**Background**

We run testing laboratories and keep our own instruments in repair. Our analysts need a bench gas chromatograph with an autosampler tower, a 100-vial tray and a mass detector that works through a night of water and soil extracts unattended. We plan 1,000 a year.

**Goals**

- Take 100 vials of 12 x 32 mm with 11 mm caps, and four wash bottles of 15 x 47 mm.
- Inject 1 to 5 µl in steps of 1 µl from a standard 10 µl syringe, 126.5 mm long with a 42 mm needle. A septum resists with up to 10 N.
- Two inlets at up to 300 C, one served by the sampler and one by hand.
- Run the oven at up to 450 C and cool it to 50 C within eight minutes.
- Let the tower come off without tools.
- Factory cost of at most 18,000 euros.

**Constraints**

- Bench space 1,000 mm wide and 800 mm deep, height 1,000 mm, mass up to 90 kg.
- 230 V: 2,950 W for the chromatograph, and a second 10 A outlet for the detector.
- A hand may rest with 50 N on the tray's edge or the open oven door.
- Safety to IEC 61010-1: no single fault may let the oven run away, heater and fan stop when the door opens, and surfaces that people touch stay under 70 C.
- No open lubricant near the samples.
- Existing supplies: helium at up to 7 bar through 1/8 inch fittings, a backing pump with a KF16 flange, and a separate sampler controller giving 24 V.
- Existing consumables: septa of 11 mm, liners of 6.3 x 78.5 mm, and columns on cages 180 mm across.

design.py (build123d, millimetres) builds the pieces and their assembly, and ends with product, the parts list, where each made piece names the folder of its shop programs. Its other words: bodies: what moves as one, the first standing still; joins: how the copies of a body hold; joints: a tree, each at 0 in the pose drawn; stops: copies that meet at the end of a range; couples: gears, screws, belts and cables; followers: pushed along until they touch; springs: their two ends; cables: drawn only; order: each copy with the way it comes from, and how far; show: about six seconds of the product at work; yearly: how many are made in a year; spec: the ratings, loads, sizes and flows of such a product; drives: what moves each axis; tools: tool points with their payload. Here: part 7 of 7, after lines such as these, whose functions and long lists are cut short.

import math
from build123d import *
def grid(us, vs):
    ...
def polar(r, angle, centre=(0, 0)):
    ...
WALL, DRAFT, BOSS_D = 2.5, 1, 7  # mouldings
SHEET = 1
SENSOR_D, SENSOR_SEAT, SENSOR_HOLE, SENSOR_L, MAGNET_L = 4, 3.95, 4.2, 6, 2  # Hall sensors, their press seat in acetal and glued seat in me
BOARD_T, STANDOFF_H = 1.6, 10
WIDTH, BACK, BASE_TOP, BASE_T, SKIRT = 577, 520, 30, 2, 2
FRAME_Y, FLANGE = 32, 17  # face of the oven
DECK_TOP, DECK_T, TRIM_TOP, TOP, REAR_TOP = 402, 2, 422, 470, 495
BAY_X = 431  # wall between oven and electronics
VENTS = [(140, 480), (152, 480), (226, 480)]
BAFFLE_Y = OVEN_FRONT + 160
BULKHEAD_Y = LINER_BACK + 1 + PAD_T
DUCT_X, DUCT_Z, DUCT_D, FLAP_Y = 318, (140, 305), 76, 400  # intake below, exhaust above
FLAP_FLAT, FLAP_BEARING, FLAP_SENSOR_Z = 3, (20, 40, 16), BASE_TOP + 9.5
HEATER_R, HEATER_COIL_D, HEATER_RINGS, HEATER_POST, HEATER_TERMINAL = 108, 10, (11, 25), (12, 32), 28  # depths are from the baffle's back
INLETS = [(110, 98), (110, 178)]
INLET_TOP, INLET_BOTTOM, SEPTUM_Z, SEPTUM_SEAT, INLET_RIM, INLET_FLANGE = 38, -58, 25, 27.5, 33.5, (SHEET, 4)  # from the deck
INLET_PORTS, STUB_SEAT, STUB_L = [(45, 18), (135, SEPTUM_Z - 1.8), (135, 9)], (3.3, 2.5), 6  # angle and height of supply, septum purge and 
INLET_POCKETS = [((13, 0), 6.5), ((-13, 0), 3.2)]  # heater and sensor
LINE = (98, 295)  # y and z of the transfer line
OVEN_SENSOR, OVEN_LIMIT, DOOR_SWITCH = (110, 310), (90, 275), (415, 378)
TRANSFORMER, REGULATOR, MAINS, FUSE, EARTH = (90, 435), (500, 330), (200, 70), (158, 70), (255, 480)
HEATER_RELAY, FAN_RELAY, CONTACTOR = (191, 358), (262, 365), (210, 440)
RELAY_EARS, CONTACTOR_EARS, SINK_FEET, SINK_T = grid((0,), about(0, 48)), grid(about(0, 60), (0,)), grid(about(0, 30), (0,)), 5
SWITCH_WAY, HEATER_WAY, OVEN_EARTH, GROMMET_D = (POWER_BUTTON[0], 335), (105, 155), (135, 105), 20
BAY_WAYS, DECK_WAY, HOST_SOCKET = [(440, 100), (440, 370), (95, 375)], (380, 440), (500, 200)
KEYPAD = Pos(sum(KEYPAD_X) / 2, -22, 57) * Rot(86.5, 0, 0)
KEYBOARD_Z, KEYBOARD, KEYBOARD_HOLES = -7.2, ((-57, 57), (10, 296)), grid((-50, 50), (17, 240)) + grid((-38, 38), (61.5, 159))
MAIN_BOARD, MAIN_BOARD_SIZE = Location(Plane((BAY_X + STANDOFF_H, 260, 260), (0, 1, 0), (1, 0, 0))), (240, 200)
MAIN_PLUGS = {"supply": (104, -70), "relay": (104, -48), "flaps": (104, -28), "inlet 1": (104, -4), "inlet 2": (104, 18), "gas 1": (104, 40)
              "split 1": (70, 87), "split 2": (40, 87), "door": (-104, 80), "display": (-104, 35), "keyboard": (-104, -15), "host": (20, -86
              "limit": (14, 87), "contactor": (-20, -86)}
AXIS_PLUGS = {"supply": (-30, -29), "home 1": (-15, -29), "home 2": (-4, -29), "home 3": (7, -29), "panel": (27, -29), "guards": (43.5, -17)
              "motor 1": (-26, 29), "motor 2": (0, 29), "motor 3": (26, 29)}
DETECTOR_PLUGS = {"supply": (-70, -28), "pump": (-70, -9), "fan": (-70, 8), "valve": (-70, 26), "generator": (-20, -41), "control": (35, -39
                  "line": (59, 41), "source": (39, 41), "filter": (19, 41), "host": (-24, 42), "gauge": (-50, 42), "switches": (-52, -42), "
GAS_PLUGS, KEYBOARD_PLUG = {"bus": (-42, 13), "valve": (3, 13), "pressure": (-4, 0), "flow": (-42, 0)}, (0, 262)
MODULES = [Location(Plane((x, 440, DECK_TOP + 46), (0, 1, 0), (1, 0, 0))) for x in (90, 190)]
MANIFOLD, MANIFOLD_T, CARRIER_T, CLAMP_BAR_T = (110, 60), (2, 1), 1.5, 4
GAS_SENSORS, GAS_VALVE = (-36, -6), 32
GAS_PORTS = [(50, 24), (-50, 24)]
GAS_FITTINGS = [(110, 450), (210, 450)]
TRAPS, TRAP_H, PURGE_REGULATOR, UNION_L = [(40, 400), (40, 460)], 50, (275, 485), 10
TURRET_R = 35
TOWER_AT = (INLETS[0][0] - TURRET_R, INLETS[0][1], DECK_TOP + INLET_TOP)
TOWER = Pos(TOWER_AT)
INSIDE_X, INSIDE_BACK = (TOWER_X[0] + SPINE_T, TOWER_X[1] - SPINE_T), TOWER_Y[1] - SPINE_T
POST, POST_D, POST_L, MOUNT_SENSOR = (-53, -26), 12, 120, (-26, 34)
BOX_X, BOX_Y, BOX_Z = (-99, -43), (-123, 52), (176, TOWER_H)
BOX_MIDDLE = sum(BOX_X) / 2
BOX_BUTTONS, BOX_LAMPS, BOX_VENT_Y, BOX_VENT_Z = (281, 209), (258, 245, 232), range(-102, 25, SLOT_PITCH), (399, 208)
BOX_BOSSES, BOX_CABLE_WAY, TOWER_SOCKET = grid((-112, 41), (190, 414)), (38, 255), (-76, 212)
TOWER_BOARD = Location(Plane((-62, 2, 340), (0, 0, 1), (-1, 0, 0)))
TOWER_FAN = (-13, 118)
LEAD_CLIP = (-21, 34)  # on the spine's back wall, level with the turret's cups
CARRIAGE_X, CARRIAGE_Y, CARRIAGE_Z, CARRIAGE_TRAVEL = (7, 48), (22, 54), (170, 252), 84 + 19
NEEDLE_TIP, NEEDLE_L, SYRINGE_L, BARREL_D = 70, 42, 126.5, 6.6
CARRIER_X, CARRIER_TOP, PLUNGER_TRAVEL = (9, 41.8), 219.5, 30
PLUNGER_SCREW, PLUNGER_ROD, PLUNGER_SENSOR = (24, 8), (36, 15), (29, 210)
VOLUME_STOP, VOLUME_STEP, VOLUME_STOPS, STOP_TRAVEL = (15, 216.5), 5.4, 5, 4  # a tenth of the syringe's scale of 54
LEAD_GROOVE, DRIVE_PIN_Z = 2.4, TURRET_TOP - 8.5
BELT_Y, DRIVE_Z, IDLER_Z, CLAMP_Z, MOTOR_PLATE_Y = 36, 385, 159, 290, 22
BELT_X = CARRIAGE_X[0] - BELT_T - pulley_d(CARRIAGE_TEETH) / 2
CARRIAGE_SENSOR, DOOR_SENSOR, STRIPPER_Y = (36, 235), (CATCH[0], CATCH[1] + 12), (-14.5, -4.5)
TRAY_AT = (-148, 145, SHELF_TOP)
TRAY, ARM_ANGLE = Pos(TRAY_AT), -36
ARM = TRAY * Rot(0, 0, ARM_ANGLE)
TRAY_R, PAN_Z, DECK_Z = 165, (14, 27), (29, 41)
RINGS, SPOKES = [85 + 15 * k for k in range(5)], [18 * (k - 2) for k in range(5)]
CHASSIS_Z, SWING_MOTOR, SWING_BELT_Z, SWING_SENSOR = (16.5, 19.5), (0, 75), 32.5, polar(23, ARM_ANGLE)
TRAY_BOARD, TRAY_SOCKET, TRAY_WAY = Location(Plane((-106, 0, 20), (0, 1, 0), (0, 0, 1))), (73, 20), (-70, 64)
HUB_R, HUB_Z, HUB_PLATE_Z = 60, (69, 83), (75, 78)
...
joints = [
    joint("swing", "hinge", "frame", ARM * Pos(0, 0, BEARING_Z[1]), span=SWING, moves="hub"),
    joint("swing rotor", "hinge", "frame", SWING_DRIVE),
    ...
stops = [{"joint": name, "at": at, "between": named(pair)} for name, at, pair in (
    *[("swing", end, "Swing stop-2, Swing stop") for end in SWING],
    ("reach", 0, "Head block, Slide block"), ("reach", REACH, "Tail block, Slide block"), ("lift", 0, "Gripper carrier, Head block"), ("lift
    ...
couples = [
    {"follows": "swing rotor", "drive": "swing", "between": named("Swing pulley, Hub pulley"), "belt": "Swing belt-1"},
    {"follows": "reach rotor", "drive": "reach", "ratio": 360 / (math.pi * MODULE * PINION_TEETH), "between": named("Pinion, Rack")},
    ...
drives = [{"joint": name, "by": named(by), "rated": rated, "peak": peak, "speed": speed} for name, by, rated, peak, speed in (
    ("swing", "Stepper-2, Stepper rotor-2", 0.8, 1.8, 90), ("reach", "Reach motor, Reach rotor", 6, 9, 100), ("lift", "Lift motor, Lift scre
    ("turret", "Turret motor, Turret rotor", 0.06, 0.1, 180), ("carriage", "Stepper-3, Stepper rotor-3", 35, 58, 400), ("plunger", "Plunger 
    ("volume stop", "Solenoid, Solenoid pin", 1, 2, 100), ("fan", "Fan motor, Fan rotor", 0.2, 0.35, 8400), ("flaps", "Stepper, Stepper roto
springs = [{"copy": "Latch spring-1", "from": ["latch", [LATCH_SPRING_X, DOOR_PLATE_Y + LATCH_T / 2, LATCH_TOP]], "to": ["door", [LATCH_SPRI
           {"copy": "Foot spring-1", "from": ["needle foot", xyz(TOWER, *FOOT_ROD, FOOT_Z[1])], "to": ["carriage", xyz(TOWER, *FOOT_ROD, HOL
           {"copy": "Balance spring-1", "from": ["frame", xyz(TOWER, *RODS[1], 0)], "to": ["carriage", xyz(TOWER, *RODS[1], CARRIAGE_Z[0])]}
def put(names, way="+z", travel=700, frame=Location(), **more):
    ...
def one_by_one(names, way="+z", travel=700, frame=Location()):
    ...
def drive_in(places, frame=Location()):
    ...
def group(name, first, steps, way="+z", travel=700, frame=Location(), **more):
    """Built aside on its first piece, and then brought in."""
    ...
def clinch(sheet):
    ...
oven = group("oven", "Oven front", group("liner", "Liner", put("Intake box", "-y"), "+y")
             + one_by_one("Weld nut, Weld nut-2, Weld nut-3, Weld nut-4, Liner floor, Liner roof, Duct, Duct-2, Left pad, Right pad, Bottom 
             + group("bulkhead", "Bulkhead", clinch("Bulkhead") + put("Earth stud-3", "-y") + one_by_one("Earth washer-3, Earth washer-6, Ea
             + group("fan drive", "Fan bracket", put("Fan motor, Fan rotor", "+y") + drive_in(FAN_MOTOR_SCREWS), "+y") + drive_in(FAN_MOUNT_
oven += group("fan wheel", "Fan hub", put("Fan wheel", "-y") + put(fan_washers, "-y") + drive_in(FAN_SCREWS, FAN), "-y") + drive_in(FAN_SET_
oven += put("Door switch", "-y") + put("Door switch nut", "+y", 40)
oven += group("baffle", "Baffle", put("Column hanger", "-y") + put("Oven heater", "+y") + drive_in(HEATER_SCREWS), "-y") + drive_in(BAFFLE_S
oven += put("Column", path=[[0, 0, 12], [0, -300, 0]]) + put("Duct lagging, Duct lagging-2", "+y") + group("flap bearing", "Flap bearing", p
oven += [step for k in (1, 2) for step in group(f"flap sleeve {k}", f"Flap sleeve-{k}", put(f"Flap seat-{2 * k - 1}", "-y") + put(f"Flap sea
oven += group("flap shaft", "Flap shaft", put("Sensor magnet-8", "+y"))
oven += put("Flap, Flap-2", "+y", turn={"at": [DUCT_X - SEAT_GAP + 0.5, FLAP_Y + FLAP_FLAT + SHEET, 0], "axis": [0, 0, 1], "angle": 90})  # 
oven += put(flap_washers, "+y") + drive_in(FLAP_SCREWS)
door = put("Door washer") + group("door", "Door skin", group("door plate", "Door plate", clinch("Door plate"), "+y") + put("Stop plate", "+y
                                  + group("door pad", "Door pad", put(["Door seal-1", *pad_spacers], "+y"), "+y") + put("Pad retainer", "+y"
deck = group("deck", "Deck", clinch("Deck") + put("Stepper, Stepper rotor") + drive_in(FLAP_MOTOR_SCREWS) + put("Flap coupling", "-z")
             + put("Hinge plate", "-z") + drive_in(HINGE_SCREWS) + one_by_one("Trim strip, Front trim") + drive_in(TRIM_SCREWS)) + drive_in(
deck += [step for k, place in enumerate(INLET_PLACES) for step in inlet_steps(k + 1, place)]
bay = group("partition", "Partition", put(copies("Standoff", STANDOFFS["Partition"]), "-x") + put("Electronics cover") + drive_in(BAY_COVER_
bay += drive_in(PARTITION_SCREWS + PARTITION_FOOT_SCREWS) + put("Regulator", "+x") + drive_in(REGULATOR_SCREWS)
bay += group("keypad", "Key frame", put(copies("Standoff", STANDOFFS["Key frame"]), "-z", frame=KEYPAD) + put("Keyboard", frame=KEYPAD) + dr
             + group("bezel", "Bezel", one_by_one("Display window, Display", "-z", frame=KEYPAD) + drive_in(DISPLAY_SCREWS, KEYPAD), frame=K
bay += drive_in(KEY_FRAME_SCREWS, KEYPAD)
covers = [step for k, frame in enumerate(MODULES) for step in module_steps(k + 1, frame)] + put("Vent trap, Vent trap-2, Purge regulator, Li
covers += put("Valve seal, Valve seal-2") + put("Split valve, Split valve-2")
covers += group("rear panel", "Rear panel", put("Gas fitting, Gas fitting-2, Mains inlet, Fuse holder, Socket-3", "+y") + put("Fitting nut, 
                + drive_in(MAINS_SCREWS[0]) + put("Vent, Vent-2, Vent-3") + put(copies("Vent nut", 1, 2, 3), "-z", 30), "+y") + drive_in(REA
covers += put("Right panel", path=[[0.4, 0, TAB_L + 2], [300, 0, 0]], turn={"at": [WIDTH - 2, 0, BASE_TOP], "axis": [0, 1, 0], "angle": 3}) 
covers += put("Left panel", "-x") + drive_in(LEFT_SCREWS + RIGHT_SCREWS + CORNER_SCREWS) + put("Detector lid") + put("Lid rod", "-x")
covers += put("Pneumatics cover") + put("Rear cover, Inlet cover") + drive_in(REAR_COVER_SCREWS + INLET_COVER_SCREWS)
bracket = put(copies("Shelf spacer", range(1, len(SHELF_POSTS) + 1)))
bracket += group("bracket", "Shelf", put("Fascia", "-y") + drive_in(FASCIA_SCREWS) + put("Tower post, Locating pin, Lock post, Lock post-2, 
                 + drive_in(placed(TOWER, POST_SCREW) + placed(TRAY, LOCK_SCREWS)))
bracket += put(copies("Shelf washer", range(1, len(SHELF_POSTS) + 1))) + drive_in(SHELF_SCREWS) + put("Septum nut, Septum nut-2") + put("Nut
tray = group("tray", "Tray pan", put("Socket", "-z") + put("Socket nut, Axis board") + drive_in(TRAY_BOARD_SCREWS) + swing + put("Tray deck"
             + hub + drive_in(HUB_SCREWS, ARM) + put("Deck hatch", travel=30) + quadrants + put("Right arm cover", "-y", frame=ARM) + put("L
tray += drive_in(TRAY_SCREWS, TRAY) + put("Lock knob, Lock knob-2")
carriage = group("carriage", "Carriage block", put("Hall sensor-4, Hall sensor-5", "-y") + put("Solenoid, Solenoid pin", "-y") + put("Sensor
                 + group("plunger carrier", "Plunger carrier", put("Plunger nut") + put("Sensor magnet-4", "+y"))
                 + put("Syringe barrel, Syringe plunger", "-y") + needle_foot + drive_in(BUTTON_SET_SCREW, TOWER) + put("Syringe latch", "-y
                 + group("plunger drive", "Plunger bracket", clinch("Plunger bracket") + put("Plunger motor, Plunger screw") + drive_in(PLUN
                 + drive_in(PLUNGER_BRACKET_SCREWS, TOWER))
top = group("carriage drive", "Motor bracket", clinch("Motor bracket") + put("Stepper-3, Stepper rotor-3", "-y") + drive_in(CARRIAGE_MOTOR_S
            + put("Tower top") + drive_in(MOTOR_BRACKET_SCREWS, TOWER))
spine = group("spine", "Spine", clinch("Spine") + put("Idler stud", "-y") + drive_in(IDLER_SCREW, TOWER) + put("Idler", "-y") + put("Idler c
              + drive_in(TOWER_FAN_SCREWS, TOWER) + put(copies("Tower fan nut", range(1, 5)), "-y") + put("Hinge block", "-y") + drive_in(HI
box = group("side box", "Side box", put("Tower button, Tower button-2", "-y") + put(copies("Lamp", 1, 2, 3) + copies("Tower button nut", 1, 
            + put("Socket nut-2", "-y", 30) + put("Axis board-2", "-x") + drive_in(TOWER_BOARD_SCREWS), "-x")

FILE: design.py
tower = group("tower", "Tower base", put("Hall sensor-8", "-z") + put("Turret motor, Turret rotor") + drive_in(TURRET_MOTOR_SCREWS, TOWER) + put("Drive pin", "-y") + one_by_one("Turret, Turret nut") + put(bottles)
              + put(bottle_caps) + put("Tower rod, Tower rod-2") + put("Stop collar, Balance spring") + drive_in(COLLAR_SET_SCREW, COLLARS[0]) + carriage + put("Stop collar-2") + drive_in(COLLAR_SET_SCREW, COLLARS[1])
              + top + spine + [{"put": ["Carriage belt-1"], "in_place": "wound"}]  # a closed belt, slipped on with the idler slid up
              + group("stripper", "Stripper arm", clinch("Stripper arm"), "-y") + group("strike", "Strike", clinch("Strike") + put("Hall sensor-7", "+y"), "-y") + drive_in(STRIPPER_SCREW + STRIKE_SCREW, TOWER)
              + group("window", "Tower window", put("Catch magnet, Sensor magnet-7", "+y"), "-y") + put("Window pin", "-z", 30) + put("Window pin-2") + put("Tower hood") + drive_in(HOOD_SCREWS, TOWER)
              + box + drive_in(BOX_SCREWS, TOWER) + put("Box cover", "-x") + drive_in(BOX_COVER_SCREWS, TOWER))
source = group("source", "Ion source", put("Repeller bush", "-y") + one_by_one("Repeller washer, Repeller", "+y") + put("Repeller nut", "-y")
               + put("Filament") + put("Filament-2", "-z") + drive_in(FILAMENT_SET_SCREWS, ANALYSER)
               + one_by_one("Lens insulator, Lens, Lens insulator-2, Lens-2, Lens insulator-3, Lens-3, Lens insulator-4", "+y") + drive_in(LENS_SET_SCREW, ANALYSER)
               + put("Saddle", "-y") + drive_in(SADDLE_SET_SCREW, SADDLE_PLACES[0]) + put("Source heater", "-y") + drive_in(SOURCE_HEATER_SCREW, ANALYSER), "-z")
quadrupole = group("quadrupole", "Mass filter", put("Filter heater", "+y") + put("Saddle-2", "-y") + put("Saddle-3", "+y") + put("Spring plunger, Spring plunger-2", "-z"), "-z")
analyser = group("analyser", "Chamber lid", put(named("Feedthrough seal, Feedthrough seal-2, Valve seal-4") + copies("Coax seal", range(1, 5)))
                 + put(named("Feedthrough, Feedthrough-2, Vent valve") + coax_feedthroughs) + drive_in(FEEDTHROUGH_SCREWS, FEEDTHROUGH_PLACES)
                 + put(["Source magnet-1", "Multiplier-1", *copies("Saddle spacer", range(1, 7))], "-z") + drive_in(LID_UNIT_SCREWS) + quadrupole + source + drive_in(SADDLE_SCREWS, SADDLE_PLACES))
line = group("line", "Line flange", put("Line tube", "+x") + put("Line seal", "-x") + put("Line heater", "+x") + drive_in(JACKET_SET_SCREW, LINE_FLANGE) + one_by_one("Line ferrule, Line nut", "+x"), "+x")
chamber = group("chamber", "Chamber", group("pump", "Pump", put("Pump seal, Valve seal-5") + put("Foreline gauge", travel=20) + put("Too hot switch, Too cold switch", "-y"), "-z") + drive_in(PUMP_SCREWS)
                + put("Chamber stand, Chamber stand-2, Chamber tie", "-z") + drive_in(STAND_SCREWS + TIE_SCREWS) + one_by_one("Valve seal-3, Calibration valve", "+y")
                + line + drive_in(LINE_SCREWS) + put("Lid seal") + analyser + drive_in(CHAMBER_LID_SCREWS))
side = group("side", "Detector side", one_by_one("Pump shroud, Detector fan", "+x") + drive_in(MS_FAN_SCREWS) + put(copies("Detector fan nut", range(1, 5)), "+x"), "-x")
detector = group("detector", "Detector chassis", put(copies("Standoff", STANDOFFS["Detector chassis"]), "+x") + clinch("Detector chassis") + put("Detector board", "-x") + drive_in(MS_BOARD_SCREWS)
                 + put("Earth stud-2", "-z") + one_by_one("Earth washer-2, Earth washer-5, Earth nut-2") + put("Plinth", "-z") + put(copies("Detector foot", range(1, 5)), "-z") + drive_in(MS_FOOT_SCREWS)
                 + put("Detector supply, Filter generator, Relay-3") + drive_in(MS_UNIT_SCREWS + PUMP_RELAY_SCREWS)
                 + group("front", "Detector front", put("Status panel", "-y") + put("Detector button", "-y") + put("Lamp-4, Lamp-5, Detector button nut", "+y"), "-y") + drive_in(MS_FRONT_SCREWS[2:])
                 + chamber + drive_in(STAND_FOOT_SCREWS + TIE_WALL_SCREWS) + put(analyser_plugs) + side + drive_in(MS_SIDE_SCREWS + MS_FRONT_SCREWS[:2])
                 + group("rear", "Detector rear", put("Detector inlet, Foreline flange, Socket-4", "+y") + put("Foreline flange nut, Socket nut-4", "-y") + drive_in(MAINS_SCREWS[1]), "+y")
                 + drive_in(MS_REAR_SCREWS) + put("Detector cover")
                 + drive_in(MS_COVER_SCREWS) + put("Interface cover", "+x") + drive_in(INTERFACE_SCREWS), "-x") + drive_in(DOCKING_SCREWS)
order = [{"put": ["Base-1"]}] + put("Latch pocket, Earth stud", "-z", 100) + put("Hinge leaf", "-y", 100) + put(copies("Foot", range(1, 5)), "-z", 100) + drive_in(FOOT_SCREWS) + put("Power switch", "-y") + put("Switch boot", "+y", 30)
order += one_by_one("Earth washer, Earth washer-4, Earth nut") + put("Grommet, Transformer, Heat sink, Relay-2, Contactor") + drive_in(TRANSFORMER_SCREWS + RELAY_SCREWS + SINK_SCREWS)
order += put("Relay") + drive_in(HEATER_RELAY_SCREWS)
order += put("Cord cover", "-z", 100) + drive_in(CORD_COVER_SCREWS)
order += oven + door + deck + bay + covers + bracket + tray + tower + detector


def cable(d, finish, *legs):
    """Each leg is a body, a frame and points in that frame; plain points lie on the body that stands still."""
    legs = [leg if isinstance(leg[0], str) else ("frame", Location(), leg) for leg in legs]
    points = [(body, Vector(xyz(frame, *point))) for body, frame, *way in legs for point in way]
    steps = [b - a for (_, a), (_, b) in zip(points, points[1:])]
    return {"d": d, "finish": finish + " rubber" * (" " not in finish), "through": [[body, list(point), [round(v, 3) for v in (before + after).normalized()]]
                                                                                   for (body, point), before, after in zip(points, steps[:1] + steps, steps + steps[-1:])]}


def sideways(way, by, at_ends):
    return [[body, xyz(Pos(Vector(point) + Vector(along).cross(Vector(1, 3, 2)).normalized() * (by if 0 < k < len(way) - 1 else at_ends))), along] for k, (body, point, along) in enumerate(way)]


def leads(cord):
    """A thin cable is two leads side by side, which part at their ends; thicker ones and ribbons hold all their cores. Hot leads are sleeved in ceramic fibre."""
    d, finish = cord["d"], cord["finish"]
    if not 1.5 <= d <= 3 or finish.split()[0] not in ("grey", "white", "red", "black"):
        return [cord]
    return [{"d": round(d / 2, 1), "finish": colour + " rubber" if "rubber" in finish else finish, "through": sideways(cord["through"], 0.28 * d * side, 0.9 * side)} for side, colour in ((1, "red"), (-1, "black"))]


def sensor_leads(socket, high, *legs, signals=(3,), pins=3):
    """Supply, ground and the signals of a sensor, each from its own pin of the plug."""
    colours = [("red", 1), ("black", 2), *[("white", pin) for pin in signals]]
    cords = [cable(0.6, colour, plug(socket, (2 * pin - pins - 1, 0), high), *legs) for colour, pin in colours]
    return [{**cord, "through": cord["through"][:2] + sideways(cord["through"][2:], 0.6 * side, 1.2 * side)} for side, cord in enumerate(cords, -(len(colours) // 2))]


def plug(board, at, high=12):
    return ("frame", board, (*at, BOARD_T), (*at, high))


def back(leg):
    return (*leg[:2], *leg[:1:-1])


def bundle(k, count=6, r=5):
    """The place of the k-th of several cables that share a way."""
    return polar(r, 360 / count * k)


def low_way(k):
    y, z = (a + b for a, b in zip(BAY_WAYS[0], bundle(k, r=8)))
    return ("frame", Location(), (462, 400, z + 50), (452, y, z + 4), (BAY_X, y, z), (400, y, z - 8), (330, y, z - 32))


def high_way(k, on_deck=True):
    (y, z), (dx, dy) = (a + b for a, b in zip(BAY_WAYS[1], bundle(k, r=8))), bundle(k, r=7)
    return ("frame", Location(), (460, 410, z - 12), (450, y, z), (BAY_X, y, z), (405, y, z), *[(DECK_WAY[0] + dx, DECK_WAY[1] + dy, level) for level in (DECK_TOP - 12, DECK_TOP + 8)] * on_deck)


def inlet_line(k, port, lane):
    """From under the pneumatics cover into a gas stub of an inlet, where it is brazed."""
    (angle, z), place = port, INLET_PLACES[k]
    return [(lane, 330, DECK_TOP + 8), (lane, 290, DECK_TOP + 7), (lane, INLETS[k][1] + 45, DECK_TOP + 8),
            ("frame", place, (*polar(28, angle + z - 9), min(z, 13)), (*polar(22, angle), z), (*polar(10 + STUB_L, angle), z))]


def from_union(k, port, *way):
    """Out of a manifold's compression union."""
    mouth = sum(MANIFOLD_T) + UNION_L
    return ("frame", MODULES[k], (*port, mouth), (*port, mouth + 5), *way)


def box_way(k):
    y, z = (a + b for a, b in zip(BOX_CABLE_WAY, bundle(k, 7)))
    return ("frame", TOWER, (-80, y, z + 28), (-66, y, z + 4), (BOX_X[1], y, z), (INSIDE_X[0] + 2, y, z))


def to_carriage(y, *end):
    """A hanging loop gives slack for the carriage's travel."""
    return [box_way(3), ("frame", TOWER, (-26, y, 235), (-25, y, 205)), ("carriage", TOWER, (-8, y, 200), (0, y, 235), *end)]


def past_the_turret(dx):
    """Down the spine's back wall, where the clip keeps the leads out of the cups' way."""
    return [(LEAD_CLIP[0] + dx, INSIDE_BACK - 3.5, LEAD_CLIP[1] + dz) for dz in (26, 8, -8)]


def tray_way(k):
    x, y = (a + b for a, b in zip(TRAY_WAY, bundle(k, 5, 4)))
    return ("frame", TRAY, (x - 8, y - 4, 30), (x, y, PAN_Z[1] - 8), (x, y, PAN_Z[0] - 2), (x + 12, y - 4, 6))


def down_the_groove(x, *end):
    """Over the plunger's motor, and down the carriage's back."""
    floor = CARRIAGE_Y[1] - LEAD_GROOVE / 4
    return to_carriage(15, (3, 15, 280), (12, 18, 291), (26, 32, 284), (x, 50, 266), (x, floor, CARRIAGE_Z[1]), *[(u, y or floor, z) for u, y, z in end])


def up_the_post(k):
    """Straight up the swing's axis, where the leads only twist, and out of the slide block's arch."""
    x, y = bundle(k, 4, 2.6)
    return [("frame", TRAY, (x - 14, y + 8, 5), (x, y, 14), (x, y, 40)), ("hub", ARM, (x, y, HUB_PLATE_Z[0]), (x, y + 0.5, HUB_PLATE_Z[1] + 5), (x - 1, 7 + y / 2, 90))]


def from_plug(place, side=1):
    """Out of an angled plug on the chamber's lid."""
    return ("frame", place, *[(side * (PLUG_REACH + out), 0, PORT_T + PLUG_H / 2) for out in (0, 6)])


def from_feedthrough(k, side, *way):
    """Inside the chamber, along one side of the analyser; the places are in the analyser's frame."""
    along = FEEDTHROUGHS[k][1] - SOURCE_Y
    return [(*FEEDTHROUGHS[k], CHAMBER_Z[1]), ("frame", ANALYSER, (8 * side, -22, along - 3), (24 * side, -14, along - 10), *way)]


# Mains, 230 V 13 A: inlet, fuse of 16 A, push switch, then the transformer; through the two-pole contactor and a solid-state relay the oven heater (9.8 A), and through a second relay the fan motor.
#   Under the base the leads lie in the cord cover. Earth has its stud on the base, and a lead on to the oven's own stud, and from there to the heater's frame and the fan motor.
#   The neutral beside each live lead to heater and fan isn't drawn
# Mainframe, 28 V AC to the regulator, and 24 V DC 12 A from there to the main board: the flap stepper (1.2 A, driver A1), two inlet heaters (3 A each, Q3 and Q4), the relays (Q1 and Q2, fed through
#   the door switch, so that heater and fan stop when the door opens), two split valves (0.1 A each, Q5 and Q6), two pneumatic boards with their valves, and 5 V 1.5 A for processor, keyboard,
#   display, the flaps' Hall sensor and three Pt100, each with a converter of 24 bits. The contactor's coil (0.08 A) is in series with door switch, oven cut-out and Q7: the door, 470 C, or the
#   processor on a runaway or a broken Pt100 each take the heater off the mains, even if its relay has failed shut.
# Tray and tower, 24 V 3 A each from the controller to their sockets and axis boards. Drivers A1 to A3 (2 A peak) run swing, reach and lift, or carriage, plunger and turret; the tower's Q1 and Q2 run
#   the solenoid and the fan; 5 V feeds the Hall sensors, the turret's encoder, buttons and lamps. The stop button's line HALT runs through both sockets and the sampler's cable, and takes the enable
#   from all six drivers, as does a broken lead; the tower's processor sends no steps while the door or mounting sensor is open. No axis needs a brake: the balance spring carries the carriage,
#   and the lead screws hold. The swing homes against its stop and then to its sensor. A stepper's four leads are drawn as two
# Detector, 230 V 3 A from its own fused inlet to its supply and, through its relay, the pump, with its own earth stud; 24 V 10 A to its board, and from there to generator (3.3 A), gauge, fan (Q2),
#   calibration valve (Q3), electrometer and the heaters of line (3 A, Q4), source and filter (1.3 A each, Q5 and Q6), each with its Pt100. The pump's relay (Q1) is fed through the gauge's contact
#   and the too-hot switch, and the generator's enable through these and the too-cold switch: filaments and high voltage come on only under 0.4 mbar, with the boiler at work and the pump's wall cool.
#   The processor reads all three; the fan (0.4 A) runs on while the pump cools. A ribbon takes eight set values to the generator.
#   The source's feedthrough carries filaments 4, repeller 1, lenses 3, heater 2 and Pt100 2, and the filter's its heater 2 and Pt100 2. Each pair of rods and the multiplier's high voltage have
#   a coaxial feedthrough and cable of their own. The ion signal leaves by a fourth, straight into the electrometer, whose screened cable brings 0 to 2.5 V to the board.
# Mainframe and detector each have a socket at the rear for the RS-485 line to the data system.
# Gas: bulkhead union, manifold, inlet. From there 1 ml/min goes down the column, 3 ml/min past the septum through the purge regulator, and the rest through the trap and the split valve, which sets the pressure.
TRAY_CARD, TOWER_CARD = TRAY * TRAY_BOARD, TOWER * TOWER_BOARD

TRAY_HOMES, TOWER_HOMES = ([card * Pos(AXIS_PLUGS[f"home {k}"]) for k in (1, 2, 3)] for card in (TRAY_CARD, TOWER_CARD))
GUARDS, OVEN_STUD, VENT_END = TOWER_CARD * Pos(AXIS_PLUGS["guards"]) * Rot(0, 0, 90), (OVEN_EARTH[0], BULKHEAD_Y + 9, OVEN_EARTH[1]), REAR_TOP - WALL - 8
HEATER_END = BAFFLE_Y + SHEET + HEATER_TERMINAL
cables = [
    cable(3.2, "brown", (192, 495, 70), (187, 476, 70), (174, 460, 70), (162, 462, 70), (FUSE[0], BACK - 48, FUSE[1])),
    *[cable(3.2, colour, *start, (134, 388, 70 + dy), (104, 350 + dy, 56), (SWITCH_WAY[0] - 2, SWITCH_WAY[1] + 1.5 + 1.5 * dy, BASE_TOP), (80 + dy, 325 + dy, 16), (78 + dy, 290, 14), (78 + dy, 200, 14), (78 + dy, 70, 16), (78 + dy, 30, 16))
      for colour, dy, start in (("brown", -1.8, [(FUSE[0] - 6, BACK - 30, FUSE[1]), (147, 478, 68), (147, 450, 73), (144, 405, 72)]), ("blue", 1.8, [(200, 495, 76), (172, 466, 79), (148, 412, 78)]))],
    cable(6, "black", (90, 30, 16), (90, 70, 16), (90, 200, 14), (88, 312, 14), (SWITCH_WAY[0] + 3, SWITCH_WAY[1], BASE_TOP), (96, 346, 62), (140, 372, 88), (158, 402, 92), (140, 418, 92)),
    cable(3.2, "green", (206, 495, 66), (222, 486, 62), (248, 481, 48), (*EARTH, 38)),
    cable(3.2, "green", (*EARTH, 38), (252, 466, 62), (244, 425, 92), (180, 350, 104), (142, 310, 105), OVEN_STUD),
    cable(3.2, "green", OVEN_STUD, (142, 314, 114), (172, 344, 160), (186, 350, 180)),
    cable(3.2, "green ceramic", OVEN_STUD, (128, 314, 116), (109, 316, 146), (HEATER_WAY[0], 297, HEATER_WAY[1] - 2.7), *[(HEATER_WAY[0], y, HEATER_WAY[1] - 2.7) for y in (243, HEATER_END)]),
    cable(4, "brown", (140, 434, 62), (160, 434, 62), (CONTACTOR[0] - 26.25, 434, 62)),
    cable(4, "brown", (196, CONTACTOR[1] - 16.75, 62), (192, 408, 60), (183, 392, 52), (182, HEATER_RELAY[1] + 19, 50)),
    cable(4, "brown", (140, 412, 56), (160, 412, 48), (200, 410, 42), (238, 408, 43), (252, 398, 44), (254, FAN_RELAY[1] + 19, 45)),
    cable(4, "black", (254, 360, 53), (252, 364, 85), (243, 374, 145), (235, 380, 175)),
    cable(5, "white ceramic", (182, 348, BASE_TOP + SINK_T + 23), (178, 344, 84), (160, 338, 120), (120, 330, 150), *[(HEATER_WAY[0], y, HEATER_WAY[1] + 1.6) for y in (306, 294, 243, HEATER_END)]),
    cable(6, "grey", (REGULATOR[0] - 20, REGULATOR[1] + 50, 90), (474, 416, 96), (*low_way(0)[:2], *low_way(0)[3:]), (262, 447, 80), (215, 450, 96), (170, 452, 100), (140, 452, 100)),
    cable(6, "grey", plug(MAIN_BOARD, MAIN_PLUGS["supply"], 20), (478, 356, 160), (REGULATOR[0] - 20, REGULATOR[1] + 20, BASE_TOP + 80)),
    *sensor_leads(MAIN_BOARD * Pos(MAIN_PLUGS["flap home"]), 20, low_way(1), (DUCT_X + 2, FLAP_Y + 26, 44), (DUCT_X, FLAP_Y + 4.5 + SENSOR_L, FLAP_SENSOR_Z)),
    cable(3, "grey", plug(MAIN_BOARD, MAIN_PLUGS["relay"], 20), low_way(3), (270, 418, 60), (225, 412, 58), (206, 398, 53), (203, HEATER_RELAY[1] + 19, 50)),
    cable(3, "grey", plug(MAIN_BOARD, MAIN_PLUGS["relay"], 20), low_way(5), (292, 416, 52), (276, FAN_RELAY[1] + 19, 45)),
    cable(3, "grey", plug(MAIN_BOARD, MAIN_PLUGS["contactor"], 20), (470, 330, 168), low_way(4), (275, 436, 56), (CONTACTOR[0] + 26.25, 436, 56)),
    cable(3, "grey", plug(MAIN_BOARD, MAIN_PLUGS["limit"], 20), high_way(5.5, False), (350, 440, 372), (280, 436, 370), (190, 392, 340), (OVEN_LIMIT[0] + 6, 345, OVEN_LIMIT[1] + 6), (OVEN_LIMIT[0], BULKHEAD_Y + 30, OVEN_LIMIT[1])),
    cable(3, "grey", plug(MAIN_BOARD, MAIN_PLUGS["door"], 20), (452, 110, 368), (BAY_X, *BAY_WAYS[2]), (418, 76, 377), (DOOR_SWITCH[0], FRAME_Y + 22, DOOR_SWITCH[1])),
    cable(3, "grey", plug(MAIN_BOARD, MAIN_PLUGS["oven"], 20), high_way(5, False), (350, 436, 376), (280, 430, 376), (200, 380, 356), (OVEN_SENSOR[0], 320, OVEN_SENSOR[1]), (OVEN_SENSOR[0], BULKHEAD_Y + 8, OVEN_SENSOR[1])),
    cable(4, "grey", plug(MAIN_BOARD, MAIN_PLUGS["flaps"], 20), high_way(4), (360, 412, 424), (DUCT_X + 21, FLAP_Y, 430)),
    cable(1, "grey", plug(MAIN_BOARD, MAIN_PLUGS["keyboard"], 20), (480, 90, 310), ("frame", KEYPAD, (0, 262, -40), (*KEYBOARD_PLUG, KEYBOARD_Z))),
    cable(1, "grey", plug(MAIN_BOARD, MAIN_PLUGS["display"], 20), (480, 90, 370), ("frame", KEYPAD, (0, 344, -24), (0, 346, 0))),
    *[cable(3, "grey", plug(MAIN_BOARD, MAIN_PLUGS[f"gas {k + 1}"], 20), high_way(k), (300, 452 - 8 * k, 420), (230, 365 + 55 * k, 424 + 20 * k), *[(140, 365, 430)] * (1 - k),
            back(plug(GAS_BOARD_PLACES[k], GAS_PLUGS["bus"]))) for k in range(2)],
    *[cable(2, "red", plug(MAIN_BOARD, MAIN_PLUGS[f"split {k + 1}"], 20), high_way(k + 0.5), (300, 448 - 8 * k, 430), (232, 364, 436 + 4 * k), (140, 360, 440 + 4 * k), (50, 366, 460),
            *[(20, 385, 470), (20, 435, 474)] * k, (x - 6, y - 8, DECK_TOP + TRAP_H + 25)) for k, (x, y) in enumerate(TRAPS)],
    *[cable(1.5, "grey", plug(place, GAS_PLUGS[name]), ("frame", place, (x + 12, 14, 12), (x + 12, 25, 2), (x + 6, 22, -6), (x, 14, -7))) for place in GAS_BOARD_PLACES for name, x in zip(("flow", "pressure"), GAS_SENSORS)],
    *[cable(2, "red", plug(place, GAS_PLUGS["valve"]), ("frame", place, (18, 10, 14), (GAS_VALVE - 6, 8, 8))) for place in GAS_BOARD_PLACES],
    *[cable(2, "white ceramic", plug(MAIN_BOARD, MAIN_PLUGS[f"inlet {k + 1}"], 20), high_way(2 + k + 0.5 * j), (345, 455, 410), (270, 420, 408), (230, 362 - 3 * k, 408 + 3 * j), (140, 358 - 3 * k, 408 + 3 * j),
            (lane, 325, 408), (lane, 290, 407), (lane, y + 30, 409), (x + dx, y + 4, 413), (x + dx, y, DECK_TOP + INLET_FLANGE[1]), (x + dx, y, DECK_TOP))
      for k, (x, y) in enumerate(INLETS) for j, ((dx, _), _) in enumerate(INLET_POCKETS) for lane in [(132.5 - 3 * k, 72 + 3 * k)[j]]],
    *[cable(1.6, "stainless steel", from_union(k, GAS_PORTS[0], (52, 16, 24), (59, 4, 21)), (GAS_FITTINGS[k][0], BACK - 12, GAS_FITTINGS[k][1])) for k in range(2)],
    *[cable(1.6, "stainless steel", from_union(k, GAS_PORTS[1], (-60, 22, 24), (-72, 0, 14)), *[(185, 362, 424), (138, 353, 416)] * k, *inlet_line(k, INLET_PORTS[0], 126.5 - 3 * k)) for k in range(2)],
    *[cable(1.6, "copper wire", (TRAPS[k][0] + 9, TRAPS[k][1], 415), (66 + 3 * k, TRAPS[k][1] - 22, 412), *inlet_line(k, INLET_PORTS[2], 78 + 3 * k)) for k in range(2)],
    *[cable(1.6, "copper wire", (TRAPS[k][0] + 10, TRAPS[k][1], DECK_TOP + TRAP_H + 12), (TRAPS[k][0] + 20, TRAPS[k][1] + 4, 476), (80, TRAPS[k][1] + 12, 487), (VENTS[k][0] - 22, 462, 481), (VENTS[k][0] - 6, 474, 473), (*VENTS[k], VENT_END - 6), (*VENTS[k], VENT_END)) for k in range(2)],
    *[cable(1.6, "stainless steel", (PURGE_REGULATOR[0] - 6 + 12 * k, PURGE_REGULATOR[1] - 12, 428), (266 + 8 * k, 440, 432), (228, 366, 442), (150, 362 + 3 * k, 425), *inlet_line(k, INLET_PORTS[1], 84 + 3 * k)) for k in range(2)],
    cable(1.6, "stainless steel", (*PURGE_REGULATOR, DECK_TOP + 36), (272, 485, 455), (236, 481, 468), (*VENTS[2], VENT_END - 7), (*VENTS[2], VENT_END)),
    cable(0.4, "copper wire", (*INLETS[0], DECK_TOP + INLET_BOTTOM - 14.5), (112, 104, 280), (122, 128, 230), (128, 138, 205)),
    cable(0.4, "copper wire", (200, 138, 302), (140, 120, 300), (106, 100, 295), ("frame", LINE_END, *[(0, 0, z) for z in (16, 4, -10, -LINE_L)])),
    *[cable(d, colour, ("frame", TRAY, (TRAY_SOCKET[0], TRAY_SOCKET[1] + pin, 28), (72, 6, 33 + pin / 2), (62, -40, 30 + pin / 2), (10, -70, 28 + pin / 2), (-50, -66, 31 + pin / 2), (-72, -42, 35)),
            back(plug(TRAY_CARD * Pos(pin, 0), AXIS_PLUGS["supply"], 15))) for d, colour, pin in ((3, "grey", -3.75), (1.6, "grey", 1.25), (0.8, "yellow", 5))],  # supply, RS-485 and HALT, as loose cores
    cable(2.4, "black", plug(TRAY_CARD, AXIS_PLUGS["motor 1"], 15), tray_way(0), ("frame", TRAY, (-21, SWING_MOTOR[1], 6))),
    *sensor_leads(TRAY_HOMES[0], 15, tray_way(1), ("frame", TRAY, (0, -14, 5), (*SWING_SENSOR, 10), (*SWING_SENSOR, CHASSIS_Z[0] + 1.5))),
    cable(2.4, "black", plug(TRAY_CARD, AXIS_PLUGS["motor 2"], 15), tray_way(2), *up_the_post(2),
          ("hub", ARM, (-12, 9, 92), (-26, 8, 89), (*HUB_CABLE_WAYS[1], HUB_PLATE_Z[1] + 1), (*HUB_CABLE_WAYS[1], 70), (-22, 17, 60), (0, 25, 58), (14, 19, 58), (22, 14, 58))),
    cable(2.4, "black", plug(TRAY_CARD, AXIS_PLUGS["motor 3"], 15), tray_way(3), *up_the_post(1), ("hub", ARM, (-10, 9, 101)), ("arm", ARM, (-62, 9, 114), (-40, 9, 131), (20, 9, 131), (36, 4, 160), (LIFT_SCREW[0] - 10, 0, 165))),
    *sensor_leads(TRAY_HOMES[2], 15, tray_way(4), *up_the_post(3), ("hub", ARM, (-10, 12, 101)), ("arm", ARM, (-62, 12, 114), (-40, 12, 131), (20, 12, 131), (34, 4, 146), (48, *LIFT_SENSOR))),
    *sensor_leads(TRAY_HOMES[1], 15, tray_way(4), *up_the_post(0), ("hub", ARM, (10, 8, 104), (28, 8, 115), (36, 5, 116), (37, 0, 116), (HEAD_X[0] - SENSOR_L, *REACH_SENSOR))),
    cable(5, "grey", ("frame", TOWER, (TOWER_SOCKET[0], BOX_Y[1] - 14, TOWER_SOCKET[1]), (-76, 15, 222), (-82, -15, 280)), back(plug(TOWER_CARD, AXIS_PLUGS["supply"], 16))),
    *[cable(2, "grey", plug(TOWER_CARD, AXIS_PLUGS["panel"], 16), ("frame", TOWER, (-82, -70, z + 20), (BOX_MIDDLE, y + 14, z), (BOX_MIDDLE, y, z)))
      for y, z in grid((BOX_Y[0] + 18,), BOX_BUTTONS) + grid((BOX_Y[0] + 10,), BOX_LAMPS)],
    cable(3, "black", plug(TOWER_CARD, AXIS_PLUGS["motor 1"], 16), box_way(0), ("frame", TOWER, (-26, 36, 290), (-30, 14, 360), (BELT_X - 21, 4, DRIVE_Z))),
    cable(3, "black", plug(TOWER_CARD, AXIS_PLUGS["motor 3"], 16), box_way(4), ("frame", TOWER, (-28, 42, 215), (-25, 39, 150), (-24, 40, 95), *past_the_turret(-1.8), (-22, 50, 10), (-21, 38, 3), (-20, 14, 3), (-14, 4, 4))),
    *sensor_leads(GUARDS, 16, box_way(4), ("frame", TOWER, (-24, 44, 215), (-20, 41, 150), (-20, 41, 90), *past_the_turret(2.2), (-18, 50, 10), (-14, 38, 4), (-6, 24, 4), (0, 14, 4)), signals=(5, 6, 7), pins=7),
    cable(2, "red", plug(TOWER_CARD, AXIS_PLUGS["loads"], 16), box_way(5), ("frame", TOWER, (-24, 48, 215), (-22, 51, 160), (-20, 52, TOWER_FAN[1] + 20))),
    *sensor_leads(GUARDS, 16, box_way(6), ("frame", TOWER, (-32, 46, 215), (-33, 40.5, 150), (-32, 40, 95), *past_the_turret(-5), (-26.5, 50, 13), (-26.5, 38, 7), (*MOUNT_SENSOR, -2)), signals=(4,), pins=7),
    *sensor_leads(TOWER_HOMES[0], 16, box_way(1), ("frame", TOWER, (-20, 53, 262), (0, 55.8, 255), (24, 55.8, 242), (CARRIAGE_SENSOR[0] - 2, 55.8, CARRIAGE_SENSOR[1]))),
    *sensor_leads(GUARDS, 16, box_way(2), ("frame", TOWER, (-26, 20, 320), (0, -10, 345), (40, -9, 330), (49, -6, 305), (50, -4, 275), (DOOR_SENSOR[0] + 2, -10.5, DOOR_SENSOR[1])), pins=7),
    cable(3, "black", plug(TOWER_CARD, AXIS_PLUGS["motor 2"], 16), *to_carriage(12, (2, 10, 262), (10, 8, 274))),
    cable(1.5, "red", plug(TOWER_CARD, AXIS_PLUGS["loads"], 16), *down_the_groove(28, (28.5, None, 222), (23, None, 216.5), (17, None, 216.5), *[(VOLUME_STOP[0], y, VOLUME_STOP[1]) for y in (49, CARRIAGE_Y[0] + 17)])),
    *[lead for home, z in zip(TOWER_HOMES[1:], (PLUNGER_SENSOR[1] + PLUNGER_TRAVEL, PLUNGER_SENSOR[1]))
      for lead in sensor_leads(home, 16, *down_the_groove(30, (PLUNGER_SENSOR[0], None, z + 3), *[(PLUNGER_SENSOR[0], y, z) for y in (49, 44, CARRIAGE_Y[0] + SENSOR_L)]))],
    cable(4, "grey", plug(MAIN_BOARD, MAIN_PLUGS["host"], 20), (480, 340, 180), (HOST_SOCKET[0], 460, HOST_SOCKET[1]), (HOST_SOCKET[0], BACK - 14, HOST_SOCKET[1])),
    cable(4, "grey", plug(DETECTOR_BOARD, DETECTOR_PLUGS["host"], 14), (-117, 300, 212), (-118, 470, 232), (-150, 560, 256), (MS_SOCKET[0], 610, MS_SOCKET[1]), (MS_SOCKET[0], MS_Y[1] - 14, MS_SOCKET[1])),
    cable(5, "black", (MS_MAINS[0], MS_Y[1] - 25, MS_MAINS[1]), (MS_MAINS[0] - 4, 605, 122), (MS_MAINS[0] - 10, 590, 107)),
    cable(2.5, "green", (MS_MAINS[0] + 8, MS_Y[1] - 25, MS_MAINS[1] - 6), (-130, 612, 108), (-120, 610, 70), (*MS_EARTH, MS_Z[0] + 10)),
    cable(2.5, "green", (*MS_EARTH, MS_Z[0] + 10), (-118, 590, 50), (-120, 500, 56), (-120, 400, 64), (-124, 348, 80), (MS_MIDDLE + 46, PUMP[1] + 4, 84)),
    cable(4, "brown", (MS_MIDDLE + 14, 520, 60), (MS_MIDDLE + 13, 503, 53), (MS_MIDDLE + 12, PUMP_RELAY[1] + 19, 42)),
    cable(4, "brown", (MS_MIDDLE + 14, PUMP_RELAY[1] - 19, 42), (MS_MIDDLE + 30, 436, 48), (MS_MIDDLE + 51, 420, 62), (MS_MIDDLE + 52, 380, 76), (MS_MIDDLE + 40, PUMP[1] + 10, 86)),
    cable(2, "grey", plug(DETECTOR_BOARD, DETECTOR_PLUGS["pump"], 16), (-118, 300, 150), (-118, 430, 112), (-140, 465, 72), (MS_MIDDLE + 14, PUMP_RELAY[1], 50)),
    cable(3, "grey", plug(DETECTOR_BOARD, DETECTOR_PLUGS["gauge"], 14), (-120, 290, 195), (-122, 380, 168), (-160, 395, 154), xyz(GAUGE_PLACE, 0, 0, 35)),
    cable(12, "black", *[(MS_MIDDLE, PUMP[1] + FORELINE_STUB[0] + on, CHAMBER_Z[0] + FORELINE_STUB[1]) for on in (20, 40)], (MS_MIDDLE - 8, 472, 105), (MS_MIDDLE - 29, 530, 122), (MS_FORELINE[0], 590, MS_FORELINE[1]), (MS_FORELINE[0], MS_Y[1] - 20, MS_FORELINE[1])),
    cable(5, "grey", plug(DETECTOR_BOARD, DETECTOR_PLUGS["supply"], 16), (-116, 300, 130), (-116, 430, 100), (-135, 490, 90), (-145, 520, 90)),
    cable(4, "grey", plug(DETECTOR_BOARD, DETECTOR_PLUGS["generator"], 16), (-140, 200, 165), (-150, 200, 147)),
    cable(1, "grey", plug(DETECTOR_BOARD, DETECTOR_PLUGS["control"], 16), (-130, 145, 156), (-142, 145, 158), (-150, 145, 147)),
    cable(2, "red", plug(DETECTOR_BOARD, DETECTOR_PLUGS["fan"], 16), (-150, 254, 188), (-225, 258, 196), *[(SHROUD_WAY[0], y, SHROUD_WAY[1]) for y in (272, MS_FAN[0] - MS_FAN_SIZE[0] / 2)]),
    cable(2, "white ceramic", plug(DETECTOR_BOARD, DETECTOR_PLUGS["switches"], 14), (-127, 246, 140), (-150, 262, 190), (-174, 266, 218), ("frame", TOO_HOT, (0, 0, 14))),
    cable(2, "white ceramic", plug(DETECTOR_BOARD, DETECTOR_PLUGS["switches"], 14), (-127, 246, 124), (-150, 258, 98), (-174, 264, 87), ("frame", TOO_COLD, (0, 0, 14))),
    cable(2, "red", plug(DETECTOR_BOARD, DETECTOR_PLUGS["valve"], 16), (-118, 300, 225), (-120, 470, 260), (-150, 490, 295), (MS_MIDDLE + 10, 485, CAL_VALVE[1])),
    cable(3, "white ceramic", plug(DETECTOR_BOARD, DETECTOR_PLUGS["line"], 14), (-116, 108, 250), (-110, LINE[0], LINE[1] - 12)),
    *[cable(1.5, "grey", plug(DETECTOR_BOARD, DETECTOR_PLUGS["panel"], 14), (-122, 80, 110), (-128, 48, 70), (x, 36, z), (x, MS_Y[0] + (10, 10, 11.6)[k], z)) for k, (x, z) in enumerate(MS_CONTROLS)],
    cable(5, "black", from_plug(FEEDTHROUGH_PLACES[1], -1), (-222, 125, 345), (-243, 130, 322), (-243, 138, 250), (-232, 146, 190), (-212, 150, 147)),
    cable(3, "white ceramic", from_plug(FEEDTHROUGH_PLACES[1]), (-134, 125, 345), (-118, 128, 326), (-116, 136, 240), back(plug(DETECTOR_BOARD, DETECTOR_PLUGS["source"], 14))),
    cable(3, "white ceramic", from_plug(FEEDTHROUGH_PLACES[0]), (-134, 230, 345), (-118, 246, 326), (-116, 262, 270), (-116, 258, 236), (-120, 200, 230), back(plug(DETECTOR_BOARD, DETECTOR_PLUGS["filter"], 14))),
    *[cable(4, "black", from_plug(place), *over, (-244, y - 10, 324), (-246, y - 30, 272), (-238, end + 22, 205), (-214, end + 4, 168), (-210, end, 147))
      for place, over, y, end in zip(COAX_PLACES, ([(-230, 314, 344)], [(-200, 292, 345), (-228, 286, 344)], [(-234, 381, 343)]), (312, 284, 376), (205, 185, 225))],
    cable(4, "grey", from_plug(COAX_PLACES[3]), (-130, 394, 344), (-114, 384, 324), (-110, 330, 250), (-112, 280, 170), (-122, 240, 116), (-126, 186, 116), back(plug(DETECTOR_BOARD, DETECTOR_PLUGS["signal"], 14))),
    *[cable(1, "copper wire", (x, y, CHAMBER_Z[1]), (x, y, LINE[1] + 18), (MS_MIDDLE + 0.75 * (x - MS_MIDDLE), y, LINE[1] + 9)) for (x, y), _ in COAXES[:2]],
    cable(1, "white ceramic", (*COAXES[2][0], CHAMBER_Z[1]), (MS_MIDDLE - 26, 382, 310), (MS_MIDDLE - 22, 372, 301), (MS_MIDDLE - 15, MULTIPLIER_Y + 14, 300)),
    cable(2.2, "stainless steel", (*COAXES[3][0], CHAMBER_Z[1]), (MS_MIDDLE + 12, 394, 311), (MS_MIDDLE + 9, 385, 302), (MS_MIDDLE + 8, MULTIPLIER_Y + 20, 300)),  # semi-rigid coaxial line
    cable(2, "white ceramic", *from_feedthrough(0, -1, (-27, -4, 132), (-17, 0, 124))),
    cable(1.5, "white ceramic", *from_feedthrough(1, -1, (-18, -16.5, FILAMENT_Z + 4), (-5, -16.5, FILAMENT_Z))),
    cable(1.5, "white ceramic", *from_feedthrough(1, -1, (-29, 4, 28), (-18, 16.5, FILAMENT_Z + 2), (-5, 16.5, FILAMENT_Z))),
    cable(0.8, "white ceramic", *from_feedthrough(1, -1, (-31, -3, 6), (-17, 0, -8), (0, 0, -6))),
    *[cable(1.5, "white ceramic", *from_feedthrough(1, -1, (-28, y, 6), (-17, y, -6), (x, y, -1.5))) for x, y in SOURCE_POCKETS],
    *[cable(0.8, "white ceramic", *from_feedthrough(1, -1, (-26, -3, z), (-LENS_TAB[1], 0, z))) for z in (LENS_Z + LENS_PITCH * k - 0.5 for k in (1, 2, 3))],
]

TO_TURRET = math.degrees(math.atan2(TOWER_AT[1] - TRAY_AT[1], TOWER_AT[0] - TRAY_AT[0]))
TURRET_REACH, BETWEEN_VIALS = math.dist(TOWER_AT[:2], TRAY_AT[:2]) - TURRET_R - GRIPPER_X, (RINGS[1] - RINGS[0]) / 2
product = {
    "name": "Gas chromatograph with autosampler and mass detector", "yearly": 1000,
    "pieces": pieces, "bodies": bodies, "joins": joins, "joints": joints, "stops": stops, "couples": couples, "drives": drives, "springs": springs,
    "followers": [{"joint": "needle foot", "between": named("Needle foot, Septum nut, Bottle cap-4"), "toward": -1}],
    "tools": [{"on": "Jaw-1", "at": xyz(ARM, GRIPPER_X, 0, JAW_Z[0]), "payload_kg": 0.005}, {"on": "Syringe barrel-1", "at": xyz(SYRINGE, 0, 0, NEEDLE_TIP), "payload_kg": 0.005}],
    "cables": [lead for cord in cables for lead in leads(cord)], "order": order,
    "show": [{"move": {"swing": -90, "reach": 45 + BETWEEN_VIALS, "fan": 360}, "seconds": 0.8}, {"move": {"lift": -37.5}, "seconds": 0.4}, {"move": {"reach": 45}, "seconds": 0.2}, {"move": {"lift": 0}, "seconds": 0.4},
             {"move": {"swing": TO_TURRET - ARM_ANGLE, "reach": 0, "turret": 48, "flaps": 90}, "seconds": 0.8}, {"move": {"reach": TURRET_REACH}, "seconds": 0.5}, {"move": {"lift": -47}, "seconds": 0.4},
             {"move": {"reach": TURRET_REACH - BETWEEN_VIALS}, "seconds": 0.2}, {"move": {"lift": 0}, "seconds": 0.3}, {"move": {"reach": 0}, "seconds": 0.4},
             {"move": {"turret": 54, "flaps": 0}, "seconds": 0.3}, {"move": {"carriage": -44}, "seconds": 0.3}, {"move": {"plunger": 27}, "seconds": 0.3}, {"move": {"carriage": 0}, "seconds": 0.3},
             {"move": {"turret": 0}, "seconds": 0.3}, {"move": {"carriage": -CARRIAGE_TRAVEL}, "seconds": 0.4}, {"move": {"plunger": 0, "fan": 1440}, "seconds": 0.2}, {"move": {"carriage": 0, "swing": 0}, "seconds": 0.5}],
    # Mainframe 49 kg, detector 23 kg, tower and tray 7 kg.
    "spec": {"grams": 79000, "volts": 230, "watts": 2950, "hot": {"Oven heater-1": 450, "Inlet heater-1": 300, "Inlet heater-2": 300, "Line heater-1": 280, "Source heater-1": 230, "Filter heater-1": 150},
             "flows": [{"of": "helium", "bar": 7, "in": xyz(INLET_PLACES[0], *polar(9, INLET_PORTS[0][0]), INLET_PORTS[0][1]), "out": xyz(INLET_PLACES[0], 0, 0, INLET_BOTTOM - 13), "bore": 0.5}]},
}
